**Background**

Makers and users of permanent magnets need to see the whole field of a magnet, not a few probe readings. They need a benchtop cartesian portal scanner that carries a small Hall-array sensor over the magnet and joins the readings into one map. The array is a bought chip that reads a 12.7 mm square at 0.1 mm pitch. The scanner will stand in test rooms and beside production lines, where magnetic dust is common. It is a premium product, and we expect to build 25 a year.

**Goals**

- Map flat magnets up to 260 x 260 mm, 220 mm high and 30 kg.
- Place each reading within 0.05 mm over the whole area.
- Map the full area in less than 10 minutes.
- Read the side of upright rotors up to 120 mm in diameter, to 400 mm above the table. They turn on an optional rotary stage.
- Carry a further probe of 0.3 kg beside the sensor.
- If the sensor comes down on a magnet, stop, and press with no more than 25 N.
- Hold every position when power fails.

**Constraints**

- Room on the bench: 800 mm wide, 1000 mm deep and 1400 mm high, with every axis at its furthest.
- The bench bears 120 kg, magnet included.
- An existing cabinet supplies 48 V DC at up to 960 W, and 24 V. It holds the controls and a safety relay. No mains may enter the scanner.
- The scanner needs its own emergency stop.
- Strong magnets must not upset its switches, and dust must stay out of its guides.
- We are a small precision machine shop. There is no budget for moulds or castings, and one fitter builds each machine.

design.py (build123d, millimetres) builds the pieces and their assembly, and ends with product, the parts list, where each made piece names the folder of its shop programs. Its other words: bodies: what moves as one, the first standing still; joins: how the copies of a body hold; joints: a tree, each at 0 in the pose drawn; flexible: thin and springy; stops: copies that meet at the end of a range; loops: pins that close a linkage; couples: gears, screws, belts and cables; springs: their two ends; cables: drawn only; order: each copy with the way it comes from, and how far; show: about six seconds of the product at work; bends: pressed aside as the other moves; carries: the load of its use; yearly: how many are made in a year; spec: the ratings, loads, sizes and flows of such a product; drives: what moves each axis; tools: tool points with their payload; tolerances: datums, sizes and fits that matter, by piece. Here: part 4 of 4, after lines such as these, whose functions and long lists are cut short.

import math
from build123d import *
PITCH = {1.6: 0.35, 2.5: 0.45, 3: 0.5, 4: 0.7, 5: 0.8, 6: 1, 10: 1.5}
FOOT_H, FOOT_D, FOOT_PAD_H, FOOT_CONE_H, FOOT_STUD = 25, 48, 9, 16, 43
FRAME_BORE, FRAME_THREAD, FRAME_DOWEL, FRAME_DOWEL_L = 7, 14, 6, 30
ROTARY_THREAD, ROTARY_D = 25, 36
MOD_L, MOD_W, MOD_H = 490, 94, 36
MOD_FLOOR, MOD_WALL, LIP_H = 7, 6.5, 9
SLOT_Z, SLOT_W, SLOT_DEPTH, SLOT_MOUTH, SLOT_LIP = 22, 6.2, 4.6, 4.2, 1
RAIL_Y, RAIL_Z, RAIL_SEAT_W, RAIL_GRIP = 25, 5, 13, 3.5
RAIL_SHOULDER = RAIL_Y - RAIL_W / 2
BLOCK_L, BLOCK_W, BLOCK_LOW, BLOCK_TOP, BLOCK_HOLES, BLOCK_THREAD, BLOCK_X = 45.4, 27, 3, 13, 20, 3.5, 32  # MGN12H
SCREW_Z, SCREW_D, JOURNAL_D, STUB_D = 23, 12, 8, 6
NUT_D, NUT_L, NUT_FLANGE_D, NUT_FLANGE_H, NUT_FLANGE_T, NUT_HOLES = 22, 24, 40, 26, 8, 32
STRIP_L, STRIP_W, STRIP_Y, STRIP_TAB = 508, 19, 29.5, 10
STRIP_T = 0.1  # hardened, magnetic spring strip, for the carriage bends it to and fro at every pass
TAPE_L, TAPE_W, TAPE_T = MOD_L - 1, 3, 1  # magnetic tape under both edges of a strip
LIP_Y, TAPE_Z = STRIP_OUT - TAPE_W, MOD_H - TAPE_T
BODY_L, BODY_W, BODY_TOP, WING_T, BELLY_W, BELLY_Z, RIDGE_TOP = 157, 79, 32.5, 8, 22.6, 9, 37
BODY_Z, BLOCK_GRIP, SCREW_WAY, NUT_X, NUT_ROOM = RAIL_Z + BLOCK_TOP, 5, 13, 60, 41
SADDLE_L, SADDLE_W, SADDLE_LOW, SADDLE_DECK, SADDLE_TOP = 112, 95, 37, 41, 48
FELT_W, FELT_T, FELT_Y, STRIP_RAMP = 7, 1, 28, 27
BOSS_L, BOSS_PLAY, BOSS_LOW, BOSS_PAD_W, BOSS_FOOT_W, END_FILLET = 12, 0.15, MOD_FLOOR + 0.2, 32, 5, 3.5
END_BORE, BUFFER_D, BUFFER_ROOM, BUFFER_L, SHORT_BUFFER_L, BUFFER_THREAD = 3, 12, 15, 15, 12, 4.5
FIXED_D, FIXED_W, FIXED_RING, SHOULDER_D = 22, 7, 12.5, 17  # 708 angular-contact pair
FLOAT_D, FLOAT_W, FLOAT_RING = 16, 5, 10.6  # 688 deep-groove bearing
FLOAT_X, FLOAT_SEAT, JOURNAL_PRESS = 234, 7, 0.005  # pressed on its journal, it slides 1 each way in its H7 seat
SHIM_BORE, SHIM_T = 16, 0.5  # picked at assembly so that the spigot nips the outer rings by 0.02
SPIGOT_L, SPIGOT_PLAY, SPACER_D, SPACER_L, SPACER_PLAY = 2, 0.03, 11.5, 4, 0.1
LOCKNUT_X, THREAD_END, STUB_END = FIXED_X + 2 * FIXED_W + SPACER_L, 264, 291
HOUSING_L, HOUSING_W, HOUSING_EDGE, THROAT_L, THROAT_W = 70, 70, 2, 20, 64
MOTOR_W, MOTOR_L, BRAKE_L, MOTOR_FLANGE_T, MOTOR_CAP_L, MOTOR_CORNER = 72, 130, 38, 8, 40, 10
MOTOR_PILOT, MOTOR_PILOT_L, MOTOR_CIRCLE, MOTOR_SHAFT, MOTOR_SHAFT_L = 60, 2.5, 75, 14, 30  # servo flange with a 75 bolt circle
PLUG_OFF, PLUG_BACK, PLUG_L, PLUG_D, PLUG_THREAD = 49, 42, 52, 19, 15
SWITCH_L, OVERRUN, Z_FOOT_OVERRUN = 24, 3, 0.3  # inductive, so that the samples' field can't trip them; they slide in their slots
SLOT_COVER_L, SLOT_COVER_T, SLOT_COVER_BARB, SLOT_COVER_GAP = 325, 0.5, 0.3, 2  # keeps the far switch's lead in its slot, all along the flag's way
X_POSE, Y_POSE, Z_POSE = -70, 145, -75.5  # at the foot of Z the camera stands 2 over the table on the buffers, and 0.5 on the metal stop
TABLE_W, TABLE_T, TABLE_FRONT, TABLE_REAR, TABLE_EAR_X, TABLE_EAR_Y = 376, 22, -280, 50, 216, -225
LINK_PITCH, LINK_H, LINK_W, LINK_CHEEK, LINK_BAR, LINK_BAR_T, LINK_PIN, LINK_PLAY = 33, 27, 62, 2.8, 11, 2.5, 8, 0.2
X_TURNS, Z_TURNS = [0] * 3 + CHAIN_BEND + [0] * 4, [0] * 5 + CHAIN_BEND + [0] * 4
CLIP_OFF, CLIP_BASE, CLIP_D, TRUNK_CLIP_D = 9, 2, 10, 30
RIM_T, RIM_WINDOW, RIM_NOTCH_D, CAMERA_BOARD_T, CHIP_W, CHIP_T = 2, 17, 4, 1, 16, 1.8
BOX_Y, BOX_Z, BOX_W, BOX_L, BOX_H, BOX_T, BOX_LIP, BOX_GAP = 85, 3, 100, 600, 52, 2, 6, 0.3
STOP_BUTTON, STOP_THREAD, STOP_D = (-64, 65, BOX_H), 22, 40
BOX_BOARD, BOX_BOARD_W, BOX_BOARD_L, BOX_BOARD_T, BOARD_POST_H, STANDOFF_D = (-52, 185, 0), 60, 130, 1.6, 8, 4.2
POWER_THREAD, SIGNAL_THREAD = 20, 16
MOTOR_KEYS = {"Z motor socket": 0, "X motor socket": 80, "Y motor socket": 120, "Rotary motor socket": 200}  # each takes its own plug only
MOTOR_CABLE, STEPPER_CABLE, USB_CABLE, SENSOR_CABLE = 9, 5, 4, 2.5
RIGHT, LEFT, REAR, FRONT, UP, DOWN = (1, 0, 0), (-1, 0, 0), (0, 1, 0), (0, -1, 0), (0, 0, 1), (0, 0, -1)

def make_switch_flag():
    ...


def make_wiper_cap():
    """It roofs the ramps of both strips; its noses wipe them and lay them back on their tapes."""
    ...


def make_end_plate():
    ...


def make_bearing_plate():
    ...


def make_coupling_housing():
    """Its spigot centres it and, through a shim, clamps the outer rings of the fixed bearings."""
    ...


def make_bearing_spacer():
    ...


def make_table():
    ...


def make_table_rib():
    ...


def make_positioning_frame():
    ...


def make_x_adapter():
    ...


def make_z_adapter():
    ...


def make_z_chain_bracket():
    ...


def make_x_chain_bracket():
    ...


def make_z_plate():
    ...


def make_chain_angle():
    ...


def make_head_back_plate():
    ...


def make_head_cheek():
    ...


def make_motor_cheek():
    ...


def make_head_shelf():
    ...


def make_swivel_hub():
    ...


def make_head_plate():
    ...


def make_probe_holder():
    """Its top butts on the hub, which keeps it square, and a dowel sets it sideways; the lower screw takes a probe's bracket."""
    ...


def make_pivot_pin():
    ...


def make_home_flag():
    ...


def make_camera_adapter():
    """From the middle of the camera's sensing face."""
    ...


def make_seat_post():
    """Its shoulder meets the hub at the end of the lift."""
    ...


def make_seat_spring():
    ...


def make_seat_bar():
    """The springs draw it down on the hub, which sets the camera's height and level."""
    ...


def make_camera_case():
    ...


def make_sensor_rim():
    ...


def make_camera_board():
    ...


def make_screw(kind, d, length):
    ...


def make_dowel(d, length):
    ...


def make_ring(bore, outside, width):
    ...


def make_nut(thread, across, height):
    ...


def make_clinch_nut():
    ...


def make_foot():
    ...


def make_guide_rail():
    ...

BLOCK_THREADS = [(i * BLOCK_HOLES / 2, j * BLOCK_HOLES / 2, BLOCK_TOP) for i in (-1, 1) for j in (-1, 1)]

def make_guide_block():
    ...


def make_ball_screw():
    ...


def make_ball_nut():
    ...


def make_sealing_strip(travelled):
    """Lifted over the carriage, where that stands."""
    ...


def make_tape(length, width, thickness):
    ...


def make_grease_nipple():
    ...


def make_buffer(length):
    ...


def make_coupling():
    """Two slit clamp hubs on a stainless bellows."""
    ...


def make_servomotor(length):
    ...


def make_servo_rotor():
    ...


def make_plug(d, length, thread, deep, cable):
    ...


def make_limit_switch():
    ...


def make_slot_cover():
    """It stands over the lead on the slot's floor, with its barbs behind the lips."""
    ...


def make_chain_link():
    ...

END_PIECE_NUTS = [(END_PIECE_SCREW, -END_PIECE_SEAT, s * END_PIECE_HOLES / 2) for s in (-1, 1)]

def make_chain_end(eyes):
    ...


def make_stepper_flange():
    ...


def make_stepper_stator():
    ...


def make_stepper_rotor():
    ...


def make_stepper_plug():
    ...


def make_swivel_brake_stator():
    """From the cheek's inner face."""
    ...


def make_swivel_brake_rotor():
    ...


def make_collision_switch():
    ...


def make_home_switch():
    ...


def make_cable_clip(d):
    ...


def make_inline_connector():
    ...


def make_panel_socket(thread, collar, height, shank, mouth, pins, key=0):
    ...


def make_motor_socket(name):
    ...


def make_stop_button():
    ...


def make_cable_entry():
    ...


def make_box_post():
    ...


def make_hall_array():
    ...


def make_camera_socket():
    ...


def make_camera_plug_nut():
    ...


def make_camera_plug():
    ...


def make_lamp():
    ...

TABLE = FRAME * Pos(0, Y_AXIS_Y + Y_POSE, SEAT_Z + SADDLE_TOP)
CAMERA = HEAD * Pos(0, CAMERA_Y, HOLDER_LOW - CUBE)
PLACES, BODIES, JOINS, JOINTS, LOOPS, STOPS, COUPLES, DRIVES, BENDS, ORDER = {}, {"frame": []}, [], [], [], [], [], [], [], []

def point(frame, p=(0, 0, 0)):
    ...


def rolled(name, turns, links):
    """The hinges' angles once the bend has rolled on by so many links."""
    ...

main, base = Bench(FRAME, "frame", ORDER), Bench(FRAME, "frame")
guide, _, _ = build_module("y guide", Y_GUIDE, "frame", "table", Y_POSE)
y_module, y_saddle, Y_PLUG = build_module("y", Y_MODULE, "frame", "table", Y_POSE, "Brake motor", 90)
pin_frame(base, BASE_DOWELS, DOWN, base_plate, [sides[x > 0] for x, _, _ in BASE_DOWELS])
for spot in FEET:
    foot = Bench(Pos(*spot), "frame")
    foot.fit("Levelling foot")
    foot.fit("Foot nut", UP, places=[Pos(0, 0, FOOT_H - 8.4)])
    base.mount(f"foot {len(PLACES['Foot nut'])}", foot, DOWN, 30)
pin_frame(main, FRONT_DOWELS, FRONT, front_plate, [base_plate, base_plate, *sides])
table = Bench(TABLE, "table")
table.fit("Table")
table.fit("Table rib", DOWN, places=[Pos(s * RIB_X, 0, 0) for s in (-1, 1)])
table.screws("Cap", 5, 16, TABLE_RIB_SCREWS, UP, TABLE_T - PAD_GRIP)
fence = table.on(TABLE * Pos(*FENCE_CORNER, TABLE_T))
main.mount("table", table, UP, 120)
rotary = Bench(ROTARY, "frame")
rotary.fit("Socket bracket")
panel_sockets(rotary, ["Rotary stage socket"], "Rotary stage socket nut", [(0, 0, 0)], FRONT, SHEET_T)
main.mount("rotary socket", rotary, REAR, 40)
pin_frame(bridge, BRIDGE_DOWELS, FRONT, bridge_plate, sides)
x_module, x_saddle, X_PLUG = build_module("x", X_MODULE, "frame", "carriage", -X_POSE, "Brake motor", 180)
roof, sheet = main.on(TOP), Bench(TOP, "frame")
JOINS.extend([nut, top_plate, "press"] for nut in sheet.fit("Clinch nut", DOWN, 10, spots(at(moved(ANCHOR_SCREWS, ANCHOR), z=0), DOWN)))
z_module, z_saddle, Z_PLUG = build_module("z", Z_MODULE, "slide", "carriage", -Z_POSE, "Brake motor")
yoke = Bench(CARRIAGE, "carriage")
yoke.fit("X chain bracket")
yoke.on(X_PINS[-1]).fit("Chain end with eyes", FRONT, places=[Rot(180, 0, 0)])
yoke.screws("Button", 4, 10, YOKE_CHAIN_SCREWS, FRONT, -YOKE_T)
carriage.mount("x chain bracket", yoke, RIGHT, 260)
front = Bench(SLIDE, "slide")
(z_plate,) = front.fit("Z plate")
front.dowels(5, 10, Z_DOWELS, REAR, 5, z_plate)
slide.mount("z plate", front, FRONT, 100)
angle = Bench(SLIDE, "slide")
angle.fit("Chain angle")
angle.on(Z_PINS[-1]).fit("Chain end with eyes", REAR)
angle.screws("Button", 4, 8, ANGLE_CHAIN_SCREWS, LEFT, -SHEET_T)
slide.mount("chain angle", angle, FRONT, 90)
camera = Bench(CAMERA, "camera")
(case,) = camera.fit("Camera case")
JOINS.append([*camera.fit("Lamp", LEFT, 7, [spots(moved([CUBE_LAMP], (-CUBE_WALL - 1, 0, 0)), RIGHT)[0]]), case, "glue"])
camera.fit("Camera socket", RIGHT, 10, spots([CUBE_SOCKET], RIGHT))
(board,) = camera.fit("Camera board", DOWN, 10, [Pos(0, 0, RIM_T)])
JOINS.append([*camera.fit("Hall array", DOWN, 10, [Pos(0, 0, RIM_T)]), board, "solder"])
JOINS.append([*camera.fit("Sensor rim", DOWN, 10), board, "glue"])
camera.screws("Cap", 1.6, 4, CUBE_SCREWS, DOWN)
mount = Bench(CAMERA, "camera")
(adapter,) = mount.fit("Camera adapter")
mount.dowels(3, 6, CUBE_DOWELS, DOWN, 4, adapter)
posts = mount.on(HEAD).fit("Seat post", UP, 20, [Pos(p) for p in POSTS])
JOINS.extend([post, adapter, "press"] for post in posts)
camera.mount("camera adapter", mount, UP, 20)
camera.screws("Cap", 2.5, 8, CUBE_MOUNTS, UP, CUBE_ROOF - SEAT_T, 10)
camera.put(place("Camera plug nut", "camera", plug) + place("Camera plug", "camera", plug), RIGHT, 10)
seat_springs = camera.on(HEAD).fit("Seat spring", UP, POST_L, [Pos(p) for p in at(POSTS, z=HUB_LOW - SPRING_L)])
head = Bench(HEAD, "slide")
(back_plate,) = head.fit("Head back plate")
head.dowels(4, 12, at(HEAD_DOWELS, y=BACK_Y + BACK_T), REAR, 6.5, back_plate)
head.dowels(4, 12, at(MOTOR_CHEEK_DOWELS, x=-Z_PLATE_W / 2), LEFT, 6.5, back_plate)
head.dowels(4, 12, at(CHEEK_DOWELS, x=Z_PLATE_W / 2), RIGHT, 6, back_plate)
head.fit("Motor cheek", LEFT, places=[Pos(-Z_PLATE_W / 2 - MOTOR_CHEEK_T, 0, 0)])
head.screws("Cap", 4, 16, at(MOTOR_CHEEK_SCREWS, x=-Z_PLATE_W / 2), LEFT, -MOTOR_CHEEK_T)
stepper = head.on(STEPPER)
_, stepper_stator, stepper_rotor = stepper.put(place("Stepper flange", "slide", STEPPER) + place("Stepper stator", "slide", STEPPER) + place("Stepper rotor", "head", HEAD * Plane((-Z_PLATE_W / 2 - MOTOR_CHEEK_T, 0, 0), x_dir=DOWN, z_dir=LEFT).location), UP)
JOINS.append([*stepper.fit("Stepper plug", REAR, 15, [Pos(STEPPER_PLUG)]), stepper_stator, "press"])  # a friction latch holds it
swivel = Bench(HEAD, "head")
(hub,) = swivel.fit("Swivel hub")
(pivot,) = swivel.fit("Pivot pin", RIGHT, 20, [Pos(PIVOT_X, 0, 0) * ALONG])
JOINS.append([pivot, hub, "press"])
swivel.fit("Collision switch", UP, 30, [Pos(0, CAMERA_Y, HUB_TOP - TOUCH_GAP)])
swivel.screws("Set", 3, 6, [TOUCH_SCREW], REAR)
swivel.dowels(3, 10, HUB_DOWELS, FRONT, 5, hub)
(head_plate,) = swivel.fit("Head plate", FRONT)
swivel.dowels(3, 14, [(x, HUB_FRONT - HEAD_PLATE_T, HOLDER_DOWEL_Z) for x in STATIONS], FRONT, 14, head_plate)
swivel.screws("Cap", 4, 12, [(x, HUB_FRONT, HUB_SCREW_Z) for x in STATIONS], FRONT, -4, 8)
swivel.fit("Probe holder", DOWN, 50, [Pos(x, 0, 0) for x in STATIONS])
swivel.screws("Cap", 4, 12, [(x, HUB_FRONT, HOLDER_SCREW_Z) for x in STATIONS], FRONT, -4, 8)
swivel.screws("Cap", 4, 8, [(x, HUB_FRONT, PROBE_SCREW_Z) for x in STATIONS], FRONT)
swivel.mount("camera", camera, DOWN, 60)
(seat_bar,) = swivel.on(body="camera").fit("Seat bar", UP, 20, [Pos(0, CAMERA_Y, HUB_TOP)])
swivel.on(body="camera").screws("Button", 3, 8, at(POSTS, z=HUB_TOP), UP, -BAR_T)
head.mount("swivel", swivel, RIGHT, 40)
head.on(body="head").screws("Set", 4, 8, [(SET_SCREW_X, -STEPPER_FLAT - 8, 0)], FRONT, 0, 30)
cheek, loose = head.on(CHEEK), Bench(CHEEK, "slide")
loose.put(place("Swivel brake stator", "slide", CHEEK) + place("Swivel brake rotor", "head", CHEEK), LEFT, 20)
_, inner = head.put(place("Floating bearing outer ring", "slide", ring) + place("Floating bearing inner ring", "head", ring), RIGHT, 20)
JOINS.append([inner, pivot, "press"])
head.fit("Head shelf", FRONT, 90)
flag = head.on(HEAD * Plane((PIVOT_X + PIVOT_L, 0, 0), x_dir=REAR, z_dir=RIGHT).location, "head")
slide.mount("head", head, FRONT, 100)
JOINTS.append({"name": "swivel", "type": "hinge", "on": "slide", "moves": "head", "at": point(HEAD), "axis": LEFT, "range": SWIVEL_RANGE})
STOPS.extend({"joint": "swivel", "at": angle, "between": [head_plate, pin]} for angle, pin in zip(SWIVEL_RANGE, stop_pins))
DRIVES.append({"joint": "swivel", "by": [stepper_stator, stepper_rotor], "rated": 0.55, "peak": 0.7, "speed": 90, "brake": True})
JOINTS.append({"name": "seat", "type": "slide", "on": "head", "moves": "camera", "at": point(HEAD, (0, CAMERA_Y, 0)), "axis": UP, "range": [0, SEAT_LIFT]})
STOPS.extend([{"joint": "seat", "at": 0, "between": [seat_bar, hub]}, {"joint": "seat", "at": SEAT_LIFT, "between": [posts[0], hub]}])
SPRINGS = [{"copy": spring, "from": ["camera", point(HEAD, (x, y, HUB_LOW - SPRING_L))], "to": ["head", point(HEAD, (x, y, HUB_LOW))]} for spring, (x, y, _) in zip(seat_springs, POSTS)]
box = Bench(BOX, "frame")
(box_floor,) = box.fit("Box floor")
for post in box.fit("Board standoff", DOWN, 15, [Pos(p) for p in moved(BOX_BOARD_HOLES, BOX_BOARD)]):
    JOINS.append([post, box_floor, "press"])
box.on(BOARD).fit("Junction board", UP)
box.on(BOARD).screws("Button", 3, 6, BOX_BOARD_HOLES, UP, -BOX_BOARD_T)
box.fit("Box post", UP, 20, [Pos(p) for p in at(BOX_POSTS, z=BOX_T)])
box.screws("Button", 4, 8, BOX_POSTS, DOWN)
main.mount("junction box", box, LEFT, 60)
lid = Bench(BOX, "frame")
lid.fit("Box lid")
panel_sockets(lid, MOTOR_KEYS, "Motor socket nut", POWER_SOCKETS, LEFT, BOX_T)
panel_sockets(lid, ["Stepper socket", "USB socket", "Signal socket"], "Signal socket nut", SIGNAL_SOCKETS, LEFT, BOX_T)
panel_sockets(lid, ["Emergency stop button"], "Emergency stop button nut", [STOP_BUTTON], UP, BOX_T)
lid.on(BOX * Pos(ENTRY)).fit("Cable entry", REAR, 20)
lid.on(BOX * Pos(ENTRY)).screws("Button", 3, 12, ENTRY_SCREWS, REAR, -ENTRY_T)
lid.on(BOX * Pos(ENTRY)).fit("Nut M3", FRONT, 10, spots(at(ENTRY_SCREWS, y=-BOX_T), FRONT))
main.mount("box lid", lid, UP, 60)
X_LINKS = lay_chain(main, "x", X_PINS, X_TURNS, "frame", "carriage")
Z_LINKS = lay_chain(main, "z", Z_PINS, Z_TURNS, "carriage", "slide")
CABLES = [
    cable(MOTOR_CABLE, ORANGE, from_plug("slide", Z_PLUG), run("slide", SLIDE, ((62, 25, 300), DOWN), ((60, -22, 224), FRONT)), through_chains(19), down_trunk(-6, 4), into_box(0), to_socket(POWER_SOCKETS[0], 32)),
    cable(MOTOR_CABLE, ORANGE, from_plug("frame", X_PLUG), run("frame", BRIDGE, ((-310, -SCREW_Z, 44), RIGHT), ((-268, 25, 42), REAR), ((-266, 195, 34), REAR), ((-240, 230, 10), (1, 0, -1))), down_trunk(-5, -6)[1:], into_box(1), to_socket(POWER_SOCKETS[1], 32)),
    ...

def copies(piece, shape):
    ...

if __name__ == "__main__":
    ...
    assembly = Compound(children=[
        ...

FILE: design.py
        *copies("Switch flag", make_switch_flag()),  # Switch flag
        *copies("Wiper cap", make_wiper_cap()),  # Wiper cap
        *copies("End plate", make_end_plate()),  # End plate
        *copies("Bearing plate", make_bearing_plate()),  # Bearing plate
        *copies("Coupling housing", make_coupling_housing()),  # Coupling housing
        *copies("Bearing spacer", make_bearing_spacer()),  # Bearing spacer
        *copies("Table", make_table()),  # Table
        *copies("Table rib", make_table_rib()),  # Table rib
        *copies("Positioning frame", make_positioning_frame()),  # Positioning frame
        *copies("X adapter", make_x_adapter()),  # X adapter
        *copies("Z adapter", make_z_adapter()),  # Z adapter
        *copies("Z chain bracket", make_z_chain_bracket()),  # Z chain bracket
        *copies("X chain bracket", make_x_chain_bracket()),  # X chain bracket
        *copies("Z plate", make_z_plate()),  # Z plate
        *copies("Chain angle", make_chain_angle()),  # Chain angle
        *copies("Head back plate", make_head_back_plate()),  # Head back plate
        *copies("Head cheek", make_head_cheek()),  # Head cheek
        *copies("Motor cheek", make_motor_cheek()),  # Motor cheek
        *copies("Head shelf", make_head_shelf()),  # Head shelf
        *copies("Swivel hub", make_swivel_hub()),  # Swivel hub
        *copies("Head plate", make_head_plate()),  # Head plate
        *copies("Probe holder", make_probe_holder()),  # Probe holder
        *copies("Pivot pin", make_pivot_pin()),  # Pivot pin
        *copies("Home flag", make_home_flag()),  # Home flag
        *copies("Camera adapter", make_camera_adapter()),  # Camera adapter
        *copies("Seat post", make_seat_post()),  # Seat post
        *copies("Seat spring", make_seat_spring()),  # Seat spring
        *copies("Seat bar", make_seat_bar()),  # Seat bar
        *copies("Camera case", make_camera_case()),  # Camera case
        *copies("Sensor rim", make_sensor_rim()),  # Sensor rim
        *copies("Camera board", make_camera_board()),  # Camera board
        *copies("Guide rail", make_guide_rail()),  # Guide rail
        *copies("Guide block", make_guide_block()),  # Guide block
        *copies("Ball screw", make_ball_screw()),  # Ball screw
        *copies("Ball nut", make_ball_nut()),  # Ball nut
        *copies("Fixed bearing outer ring", make_ring(FIXED_RING + 0.04, FIXED_D, FIXED_W)),  # Fixed bearing outer ring
        *copies("Fixed bearing inner ring", make_ring(JOURNAL_D, FIXED_RING, FIXED_W)),  # Fixed bearing inner ring
        *copies("Floating bearing outer ring", make_ring(FLOAT_RING + 0.04, FLOAT_D, FLOAT_W)),  # Floating bearing outer ring
        *copies("Floating bearing inner ring", make_ring(JOURNAL_D, FLOAT_RING, FLOAT_W)),  # Floating bearing inner ring
        *copies("Bearing shim", make_ring(SHIM_BORE, FIXED_D - 0.1, SHIM_T)),  # Bearing shim
        *copies("Locknut, thread lock", make_nut(JOURNAL_D, 13, 4)),  # Locknut, thread lock
        *copies("Coupling", make_coupling()),  # Coupling
        *copies("Brake motor stator", make_servomotor(MOTOR_L + BRAKE_L)),  # Brake motor stator
        *copies("Brake motor rotor", make_servo_rotor()),  # Brake motor rotor
        *copies("Motor plug", make_plug(PLUG_D, PLUG_L, PLUG_THREAD, 9, MOTOR_CABLE)),  # Motor plug
        *copies("Buffer", make_buffer(BUFFER_L)),  # Buffer
        *copies("Short buffer", make_buffer(SHORT_BUFFER_L)),  # Short buffer
        *copies("X sealing strip", make_sealing_strip(-X_POSE)),  # X sealing strip
        *copies("Y sealing strip", make_sealing_strip(Y_POSE)),  # Y sealing strip
        *copies("Z sealing strip", make_sealing_strip(-Z_POSE)),  # Z sealing strip
        *copies("Magnetic tape", make_tape(TAPE_L, TAPE_W, TAPE_T)),  # Magnetic tape
        *copies("Felt pad", make_tape(SADDLE_L, FELT_W, FELT_T)),  # Felt pad
        *copies("Grease nipple", make_grease_nipple()),  # Grease nipple
        *copies("Port plug", make_screw("Set", 4, 6)),  # Port plug
        *copies("Limit switch", make_limit_switch()),  # Limit switch
        *copies("Slot cover", make_slot_cover()),  # Slot cover
        *copies("Stepper flange", make_stepper_flange()),  # Stepper flange
        *copies("Stepper stator", make_stepper_stator()),  # Stepper stator
        *copies("Stepper rotor", make_stepper_rotor()),  # Stepper rotor
        *copies("Stepper plug", make_stepper_plug()),  # Stepper plug
        *copies("Swivel brake stator", make_swivel_brake_stator()),  # Swivel brake stator
        *copies("Swivel brake rotor", make_swivel_brake_rotor()),  # Swivel brake rotor
        *copies("Collision switch", make_collision_switch()),  # Collision switch
        *copies("Home switch", make_home_switch()),  # Home switch
        *copies("Hall array", make_hall_array()),  # Hall array
        *copies("Camera socket", make_camera_socket()),  # Camera socket
        *copies("Camera plug nut", make_camera_plug_nut()),  # Camera plug nut
        *copies("Camera plug", make_camera_plug()),  # Camera plug
        *copies("Lamp", make_lamp()),  # Lamp
        *copies("Chain link", make_chain_link()),  # Chain link
        *copies("Chain end with pins", make_chain_end(False)),  # Chain end with pins
        *copies("Chain end with eyes", make_chain_end(True)),  # Chain end with eyes
        *copies("Cable clip", make_cable_clip(CLIP_D)),  # Cable clip
        *copies("Inline connector", make_inline_connector()),  # Inline connector
        *copies("Collision connector", make_inline_connector()),  # Collision connector
        *copies("Brake connector", make_inline_connector()),  # Brake connector
        *copies("Trunk clip", make_cable_clip(TRUNK_CLIP_D)),  # Trunk clip
        *copies("Cable entry", make_cable_entry()),  # Cable entry
        *copies("Rotary stage socket", make_panel_socket(ROTARY_THREAD, ROTARY_D, 12, 14, 21, 9)),  # Rotary stage socket
        *copies("Rotary stage socket nut", make_nut(ROTARY_THREAD, 30, 5)),  # Rotary stage socket nut
        *copies("Z motor socket", make_motor_socket("Z motor socket")),  # Z motor socket
        *copies("X motor socket", make_motor_socket("X motor socket")),  # X motor socket
        *copies("Y motor socket", make_motor_socket("Y motor socket")),  # Y motor socket
        *copies("Rotary motor socket", make_motor_socket("Rotary motor socket")),  # Rotary motor socket
        *copies("Motor socket nut", make_nut(POWER_THREAD, 23, 4)),  # Motor socket nut
        *copies("Stepper socket", make_panel_socket(SIGNAL_THREAD, 20, 12, 12, 11, 6)),  # Stepper socket
        *copies("USB socket", make_panel_socket(SIGNAL_THREAD, 20, 12, 12, 8, 4)),  # USB socket
        *copies("Signal socket", make_panel_socket(SIGNAL_THREAD, 20, 12, 12, 14, 14)),  # Signal socket
        *copies("Signal socket nut", make_nut(SIGNAL_THREAD, 19, 3)),  # Signal socket nut
        *copies("Emergency stop button", make_stop_button()),  # Emergency stop button
        *copies("Emergency stop button nut", make_nut(STOP_THREAD, 27, 5)),  # Emergency stop button nut
        *copies("Box post", make_box_post()),  # Box post
        *copies("Board standoff", make_ring(3, STANDOFF_D, BOARD_POST_H)),  # Board standoff
        *copies("Levelling foot", make_foot()),  # Levelling foot
        *copies("Foot nut", make_nut(10, 16, 8.4)),  # Foot nut
        *copies("Clinch nut", make_clinch_nut()),  # Clinch nut
        *copies("Nut M3", make_nut(3, 5.5, 2.4)),  # Nut M3
        *copies("Button screw M3x6", make_screw("Button", 3, 6)),  # Button screw M3x6
        *copies("Button screw M3x8", make_screw("Button", 3, 8)),  # Button screw M3x8
        *copies("Button screw M3x12", make_screw("Button", 3, 12)),  # Button screw M3x12
        *copies("Button screw M4x8, thread lock", make_screw("Button", 4, 8)),  # Button screw M4x8, thread lock
        *copies("Button screw M4x10, thread lock", make_screw("Button", 4, 10)),  # Button screw M4x10, thread lock
        *copies("Cap screw M1.6x4", make_screw("Cap", 1.6, 4)),  # Cap screw M1.6x4
        *copies("Cap screw M2.5x8", make_screw("Cap", 2.5, 8)),  # Cap screw M2.5x8
        *copies("Cap screw M2.5x20", make_screw("Cap", 2.5, 20)),  # Cap screw M2.5x20
        *copies("Cap screw M3x8", make_screw("Cap", 3, 8)),  # Cap screw M3x8
        *copies("Cap screw M3x12", make_screw("Cap", 3, 12)),  # Cap screw M3x12
        *copies("Cap screw M3x16", make_screw("Cap", 3, 16)),  # Cap screw M3x16
        *copies("Cap screw M4x8", make_screw("Cap", 4, 8)),  # Cap screw M4x8
        *copies("Cap screw M4x10", make_screw("Cap", 4, 10)),  # Cap screw M4x10
        *copies("Cap screw M4x12", make_screw("Cap", 4, 12)),  # Cap screw M4x12
        *copies("Cap screw M4x16", make_screw("Cap", 4, 16)),  # Cap screw M4x16
        *copies("Cap screw M4x30", make_screw("Cap", 4, 30)),  # Cap screw M4x30
        *copies("Cap screw M5x12", make_screw("Cap", 5, 12)),  # Cap screw M5x12
        *copies("Cap screw M5x16", make_screw("Cap", 5, 16)),  # Cap screw M5x16
        *copies("Cap screw M5x20", make_screw("Cap", 5, 20)),  # Cap screw M5x20
        *copies("Cap screw M6x20", make_screw("Cap", 6, 20)),  # Cap screw M6x20
        *copies("Cap screw M6x25", make_screw("Cap", 6, 25)),  # Cap screw M6x25
        *copies("Countersunk screw M3x8", make_screw("Countersunk", 3, 8)),  # Countersunk screw M3x8
        *copies("Countersunk screw M3x10", make_screw("Countersunk", 3, 10)),  # Countersunk screw M3x10
        *copies("Dowel 3x6", make_dowel(3, 6)),  # Dowel 3x6
        *copies("Dowel 3x10", make_dowel(3, 10)),  # Dowel 3x10
        *copies("Dowel 3x14", make_dowel(3, 14)),  # Dowel 3x14
        *copies("Dowel 4x12", make_dowel(4, 12)),  # Dowel 4x12
        *copies("Dowel 5x10", make_dowel(5, 10)),  # Dowel 5x10
        *copies("Dowel 5x16", make_dowel(5, 16)),  # Dowel 5x16
        *copies("Dowel 6x30", make_dowel(FRAME_DOWEL, FRAME_DOWEL_L)),  # Dowel 6x30
        *copies("Set screw M2.5x4", make_screw("Set", 2.5, 4)),  # Set screw M2.5x4
        *copies("Set screw M3x6", make_screw("Set", 3, 6)),  # Set screw M3x6
        *copies("Set screw M4x8, thread lock", make_screw("Set", 4, 8)),  # Set screw M4x8, thread lock
    ])


def made(material, finish, *pieces):
    return {piece: {"folder": piece.lower().replace(" ", "_"), "material": material, "finish": finish} for piece in pieces}


def bought(name, material, finish, grams, *threads):
    return {"bought": name, "material": material, "finish": finish, "grams": grams} | ({"threads": list(threads)} if threads else {})


def thread(male, d, start, way, length, pitch=None):
    return {"male": male, "d": d, "pitch": pitch or PITCH[d], "from": list(start), "to": list(Vector(start) + Vector(way) * length)}


def panel_part(name, finish, grams, d):
    return bought(name, "brass C360" if finish == "nickel" else "PA6-GF30", finish, grams, thread(True, d, (0, 0, 0), DOWN, 12, 1.5))


def panel_nut(d):
    return {"bought": f"panel nut M{d}x1.5", "material": "brass C360", "finish": "nickel", "threads": [thread(False, d, (0, 0, 0), UP, 3, 1.5)]}


def servo_parts(piece, name, grams, length):
    return {piece + " stator": bought(name, "aluminium A380", "#566270 paint", grams, thread(True, PLUG_THREAD, (0, PLUG_OFF, length - PLUG_BACK), DOWN, 8, 1)),
            piece + " rotor": bought(name, "steel C45", "steel", 450)}


def fasteners():
    standard = {"Cap screw": "ISO4762", "Button screw": "ISO7380", "Countersunk screw": "ISO10642", "Set screw": "ISO4026", "Dowel": "ISO2338"}
    return {piece: {"bought": piece.split(",")[0].replace(kind, number), "finish": "stainless steel"} for piece in PLACES for kind, number in standard.items() if piece.startswith(kind)}


def pose(x_links, y, z_links, swivel=0):
    move = {"x": 2 * LINK_PITCH * x_links, "y": y, "z": 2 * LINK_PITCH * z_links, "swivel": swivel}
    return {"move": move | rolled("x", X_TURNS, x_links) | rolled("z", Z_TURNS, z_links), "seconds": 0.7}


PLATE, SHEET, SILVER, BLACK = "aluminium 6061-T6", "aluminium 5052-H32", "aluminium", "black anodised"
BALL_SCREW = "ground ball screw 12 x 5, class C3, with preloaded flanged nut"
SERVO = "synchronous servomotor 48 V 400 W, 1.27 N m at 10.5 A, 3000 rpm, with multi-turn absolute encoder"
STEPPER_NAME = "NEMA 23 stepper motor 48 V 2 A, 0.7 N m"
SWIVEL_BRAKE = "spring-applied brake 44 x 14, 24 V 6 W, 0.45 N m, bore 10 with a flat"
CAMERA_PLUG = "keyed cable plug M5, 4 pins, for USB"
CHAIN = "energy chain 50 x 21, pitch 33"
END_DATUMS = [[0, MOD_W / 2 - 2, MOD_H / 2], [-BOSS_L / 2, RAIL_SHOULDER + RAIL_SEAT_W / 2, RAIL_Z], [-BOSS_L / 2, LIP_Y, MOD_H / 2]]

product = {
    "name": "Benchtop cartesian for magnetic fields",
    "yearly": 25,
    "pieces": {
        **made(PLATE, SILVER, "Base plate", "Side plate", "Front plate", "Rear plate", "Bridge plate", "Toe clamp", "Carriage body", "Table", "Table rib", "X adapter", "Z adapter", "Motor cheek", "Swivel hub", "Head plate", "Probe holder", "Camera adapter"),
        **made(PLATE, BLACK, "End plate", "Bearing plate", "Coupling housing", "Z plate", "Head back plate", "Head cheek", "Head shelf"),
        **made(PLATE, "red anodised", "Camera case"),
        **made("aluminium 6063-T6", SILVER, "Module profile", "Module cover"),
        **made(SHEET, SILVER, "Top plate", "Socket bracket", "Chain anchor", "Z chain bracket", "X chain bracket", "Chain angle"),
        **made(SHEET, "black paint", "Box floor", "Box lid"),
        **made("stainless steel 303", "stainless steel", "Bearing spacer", "Pivot pin", "Seat post"),
        **made("stainless steel 430", "stainless steel", "Switch flag", "Home flag"),
        **made("stainless steel 304", "stainless steel", "Seat bar", "Seat spring", "Positioning frame"),
        **made("acetal (POM)", "black plastic", "Wiper cap"),
        **made("phenolic laminate", "#d9962e plastic", "Sensor rim"),
        **made("FR4", "green plastic", "Junction board"),
        **made("FR4", "#d9962e plastic", "Camera board"),
        "Guide rail": bought("miniature profile rail MGN12 x 460", "bearing steel 100Cr6", "steel", 300),
        "Guide block": bought("miniature guide block MGN12H, preloaded", "bearing steel 100Cr6", "steel", 54, *(thread(False, 3, p, DOWN, BLOCK_THREAD) for p in BLOCK_THREADS)),
        "Ball screw": bought(BALL_SCREW, "bearing steel 100Cr6", "steel", 400, thread(True, JOURNAL_D, (0, 0, THREAD_END), DOWN, 9, 1)),
        "Ball nut": bought(BALL_SCREW, "bearing steel 100Cr6", "steel", 100),
        "Fixed bearing outer ring": bought("angular-contact ball bearing 708, 8 x 22 x 7, matched for preload", "bearing steel 100Cr6", "steel", 8),
        "Fixed bearing inner ring": bought("angular-contact ball bearing 708, 8 x 22 x 7, matched for preload", "bearing steel 100Cr6", "steel", 4),
        "Floating bearing outer ring": {"bought": "BEARING 688"},
        "Floating bearing inner ring": {"bought": "BEARING 688"},
        "Bearing shim": bought("shim ring DIN 988, 16 x 22 x 0.5", "spring steel", "steel", 0.7),
        "Locknut, thread lock": {"bought": "ISO4035 M8x1"},
        "Coupling": bought("bellows coupling 32 x 40 with clamp hubs, bores 6 and 14, 5 N m", PLATE, SILVER, 55),
        **servo_parts("Brake motor", SERVO + " and spring-applied 24 V brake, 2 N m", 1750, MOTOR_L + BRAKE_L),
        "Motor plug": bought("keyed hybrid motor plug M15, 9 pins, 14 A", "PA6-GF30", "#3c4048 plastic", 30, thread(False, PLUG_THREAD, (0, 0, 0), UP, 9, 1)),
        "Buffer": bought("polyurethane buffer 12 x 15, 90 Shore A, with M3 insert", "TPU", "black rubber", 2, thread(False, 3, (0, 0, 0), UP, BUFFER_THREAD)),
        "Short buffer": bought("polyurethane buffer 12 x 12, 55 Shore D, with M3 insert", "TPU", "black rubber", 2, thread(False, 3, (0, 0, 0), UP, BUFFER_THREAD)),
        **{f"{axis} sealing strip": bought(f"hardened stainless cover strip {STRIP_W} x {STRIP_T} for linear modules, cut to length for {axis}", "stainless steel 420", "stainless steel", 7.4) | {"flexible": True} for axis in "XYZ"},
        "Magnetic tape": bought("self-adhesive multipole magnetic tape 3 x 1", "rubber NBR", "black rubber", 5),
        "Felt pad": bought("self-adhesive felt tape 7 x 1", "felt", "grey felt", 0.3),
        "Grease nipple": bought("drive-in funnel grease nipple 4 x 5", "brass C360", "brass", 0.4),
        "Port plug": bought("threaded plug M4 x 6 with hexagon socket and locking patch", "stainless steel 304", "stainless steel", 0.5, thread(True, 4, (0, 0, 0), DOWN, 6)),
        "Limit switch": bought("inductive slot limit switch 24 V, PNP, normally closed, 1.5 mm range", "PA6-GF30", "black plastic", 3, thread(False, 2.5, (-SWITCH_L / 4, 0, -0.2), DOWN, 4.3)),

        "Slot cover": bought(f"push-in cover strip for sensor slots, {SLOT_MOUTH} wide, cut to {SLOT_COVER_L}", "TPE", "grey plastic", 2.5),
        "Stepper flange": bought(STEPPER_NAME, "aluminium A380", SILVER, 80),
        "Stepper stator": bought(STEPPER_NAME, "electrical steel M400-50A", "black paint", 330),
        "Stepper rotor": bought(STEPPER_NAME, "steel C45", "steel", 110),
        "Stepper plug": bought("keyed plug, 6 pins, 3 A", "PA6", "white plastic", 2),
        "Swivel brake stator": bought(SWIVEL_BRAKE, "steel C45", "zinc steel", 95),
        "Swivel brake rotor": bought(SWIVEL_BRAKE, "steel C45", "steel", 15),
        "Collision switch": bought("inductive switch 4 x 25, 24 V, PNP, normally open, 1.5 mm range", "stainless steel 303", "stainless steel", 2),
        "Home switch": bought("inductive home switch 8 x 8 x 26, 24 V, PNP, 1.5 mm range", "zinc", "nickel", 8),
        "Hall array": bought("Hall sensor array 128 x 128, 12.7 mm square, 3.3 V, potted", "PBT-GF30", "black plastic", 1),
        "Camera socket": bought("keyed panel socket M5, 4 pins, for USB", "brass C360", "nickel", 1, thread(True, 5, (0, 0, 0), DOWN, 3, 0.5), thread(True, 5, (0, 0, 1.5), UP, 4, 0.5)),
        "Camera plug nut": bought(CAMERA_PLUG, "brass C360", "nickel", 1, thread(False, 5, (0, 0, 0), UP, 4.5, 0.5)),
        "Camera plug": bought(CAMERA_PLUG, "PA6", "black plastic", 1),
        "Lamp": {"bought": "LED 3", "finish": "blue plastic"},
        "Chain link": bought(CHAIN + ", link", "PA6-GF30", "#2c2c30 plastic", 17),
        "Chain end with pins": bought(CHAIN + ", fixed bracket with M4 inserts and strain-relief comb", "PA6-GF30", "#2c2c30 plastic", 16, *(thread(False, 4, p, REAR, 6) for p in END_PIECE_NUTS)),
        "Chain end with eyes": bought(CHAIN + ", moving bracket with M4 inserts and strain-relief comb", "PA6-GF30", "#2c2c30 plastic", 16, *(thread(False, 4, p, REAR, 6) for p in END_PIECE_NUTS)),
        "Cable clip": bought("screw-on cable tie, closed to 10", "PA6", "black plastic", 1),
        "Inline connector": bought("keyed inline connector pair M8, 3 pins, 3 A", "PA6", "black plastic", 3),
        "Collision connector": bought("keyed inline connector pair M8, 4 pins, 3 A", "PA6", "black plastic", 3),
        "Brake connector": bought("keyed inline connector pair M8, B-coded, 5 pins, 3 A", "PA6", "black plastic", 3),
        "Trunk clip": bought("screw-on cable tie, closed to 30", "PA6", "black plastic", 2),
        "Cable entry": bought("split cable entry frame with 15 grommets and strain relief", "PA6-GF30", "black plastic", 25),
        "Rotary stage socket": panel_part("keyed hybrid panel socket M25, 9 pins, 14 A", "black plastic", 30, ROTARY_THREAD),
        **{piece: panel_part(f"hybrid panel socket M20, 9 pins, 14 A, keyed at {key} degrees", "nickel", 25, POWER_THREAD) for piece, key in MOTOR_KEYS.items()},
        "Stepper socket": panel_part("keyed panel socket M16, 6 pins, 5 A", "nickel", 15, SIGNAL_THREAD),
        "USB socket": panel_part("screened panel socket M12, A-coded, 4 pins, for USB, with M16 fixing thread", "nickel", 15, SIGNAL_THREAD),
        "Signal socket": panel_part("keyed panel socket M16, 14 pins, 3 A", "nickel", 15, SIGNAL_THREAD),
        "Emergency stop button": panel_part("emergency stop button 22 mm, two normally closed contacts, 24 V 2 A", "red plastic", 40, STOP_THREAD),
        "Rotary stage socket nut": panel_nut(ROTARY_THREAD),
        "Motor socket nut": panel_nut(POWER_THREAD),
        "Signal socket nut": panel_nut(SIGNAL_THREAD),
        "Emergency stop button nut": panel_nut(STOP_THREAD),
        "Box post": bought("hexagon spacer M4 x 48", "brass C360", "nickel", 14, thread(False, 4, (0, 0, 0), UP, 10), thread(False, 4, (0, 0, BOX_H - 2 * BOX_T), DOWN, 10)),
        "Board standoff": {"bought": "STANDOFF M3x8"},
        "Levelling foot": bought("levelling foot M10 with 48 mm pad", "PA6-GF30", "black plastic", 50, thread(True, 10, (0, 0, FOOT_STUD), DOWN, FOOT_STUD - FOOT_CONE_H)),  # its stud is steel
        "Foot nut": {"bought": "ISO4032 M10", "finish": "blackened steel"},
        "Clinch nut": {"bought": "CLINCH M4"},
        "Nut M3": {"bought": "ISO4032 M3", "finish": "stainless steel"},
        **fasteners(),
    },
    "bodies": BODIES,
    "joins": JOINS,
    "joints": JOINTS,
    "loops": LOOPS,
    "stops": STOPS,
    "springs": SPRINGS,
    "bends": BENDS,
    "couples": COUPLES,
    "drives": DRIVES,
    "tools": [{"on": "Hall array-1", "at": point(CAMERA, (0, 0, RIM_T - CHIP_T)), "payload_kg": 0.3},
              {"on": "Table-1", "at": point(TABLE, (0, (TABLE_FRONT + TABLE_REAR) / 2, TABLE_T)), "payload_kg": 30}],
    "tolerances": {
        # Rail seats, lips and the end plates' feet and flanks set the ball screw parallel to the rails
        "Module profile": {"general": "ISO 2768-mK", "datums": [[0, RAIL_SHOULDER + 2, RAIL_Z], [0, LIP_Y, MOD_H - LIP_H / 2]], "features": [{"at": [0, -LIP_Y, MOD_H - LIP_H / 2], "place": 0.02}]},
        "Carriage body": {"general": "ISO 2768-mK", "datums": [[0, RAIL_Y, BODY_Z], [NUT_X, 0, BELLY_Z + 1]], "features": [{"at": [NUT_X - NUT_L / 2, 0, SCREW_Z], "d": NUT_D, "size": "H7", "position": 0.04}]},
        "End plate": {"general": "ISO 2768-mK", "datums": END_DATUMS, "features": [{"at": [FLOAT_SEAT / 2 - BOSS_L, 0, SCREW_Z], "d": FLOAT_D, "size": "H7", "position": 0.04}]},
        "Bearing plate": {"general": "ISO 2768-mK", "datums": END_DATUMS, "features": [{"at": [0, 0, SCREW_Z], "d": FIXED_D, "size": "H7", "position": 0.04, "ra": 0.8}]},
        "Coupling housing": {"general": "ISO 2768-mK", "datums": [[0, FIXED_D, 0], [-SPIGOT_L / 2, (FIXED_D - SPIGOT_PLAY) / 2, 0]], "features": [{"at": [HOUSING_L - 2, 0, 0], "d": MOTOR_PILOT, "size": "H7"}]},
        # The frame is squared and screwed; then its pin holes are drilled and reamed through both plates
        "together": [["Side plate", "Base plate"], ["Front plate", "Base plate"], ["Front plate", "Side plate"], ["Bridge plate", "Side plate"]],
    },
    "carries": [{"on": ["Table-1"], "newtons": 300}],
    # The cabinet, which is left out, holds the PLC, the drives, the fused supplies and the safety relay, with its input for a light curtain.
    # No mains enters the robot. The hybrid cables' earth cores and screens bond the motors, and the drives stop on a following error.
    # 48 V, 20 A: three servo drives, each by a motor socket with a key of its own and one orange hybrid cable (the drives limit it to 14 A; the encoder's pair and the brake's pair run in it);
    #   a fourth socket is wired through to the rotary stage's. The stepper drive (2 A) reaches the head motor by the stepper socket and the grey lead.
    # 24 V, 2 A: the brakes of X, Y and Z (0.5 A each) and, by the stepper socket and a black lead, the swivel's brake (0.25 A), each from its drive's brake output;
    #   the junction board by the signal socket (0.2 A), which feeds six limit switches, the head's home switch and the collision switch,
    #   each by a black lead to its own plug, and returns their signals to the PLC's inputs. A lifted camera or a broken lead stops all axes.
    # Stop button: both contacts by the yellow lead, the board and the signal socket to the safety relay, which cuts the 48 V and drops all four brakes.
    # 5 V, 0.5 A: USB from the computer by the USB socket and the white lead to the camera, whose board makes 3.3 V for controller, Hall array and lamp.
    "cables": CABLES,
    "order": ORDER,
    "show": [pose(0, -140, 1), pose(1, -200, 0), pose(1, -200, -1), pose(2, -260, -1), pose(3, -140, -1), pose(2, -80, 0), pose(1, -280, 1, 90), pose(0, -280, 2, 90), pose(0, -140, 1), pose(0, 0, 0)],
    "spec": {"grams": 75000, "volts": 48, "watts": 960},
}
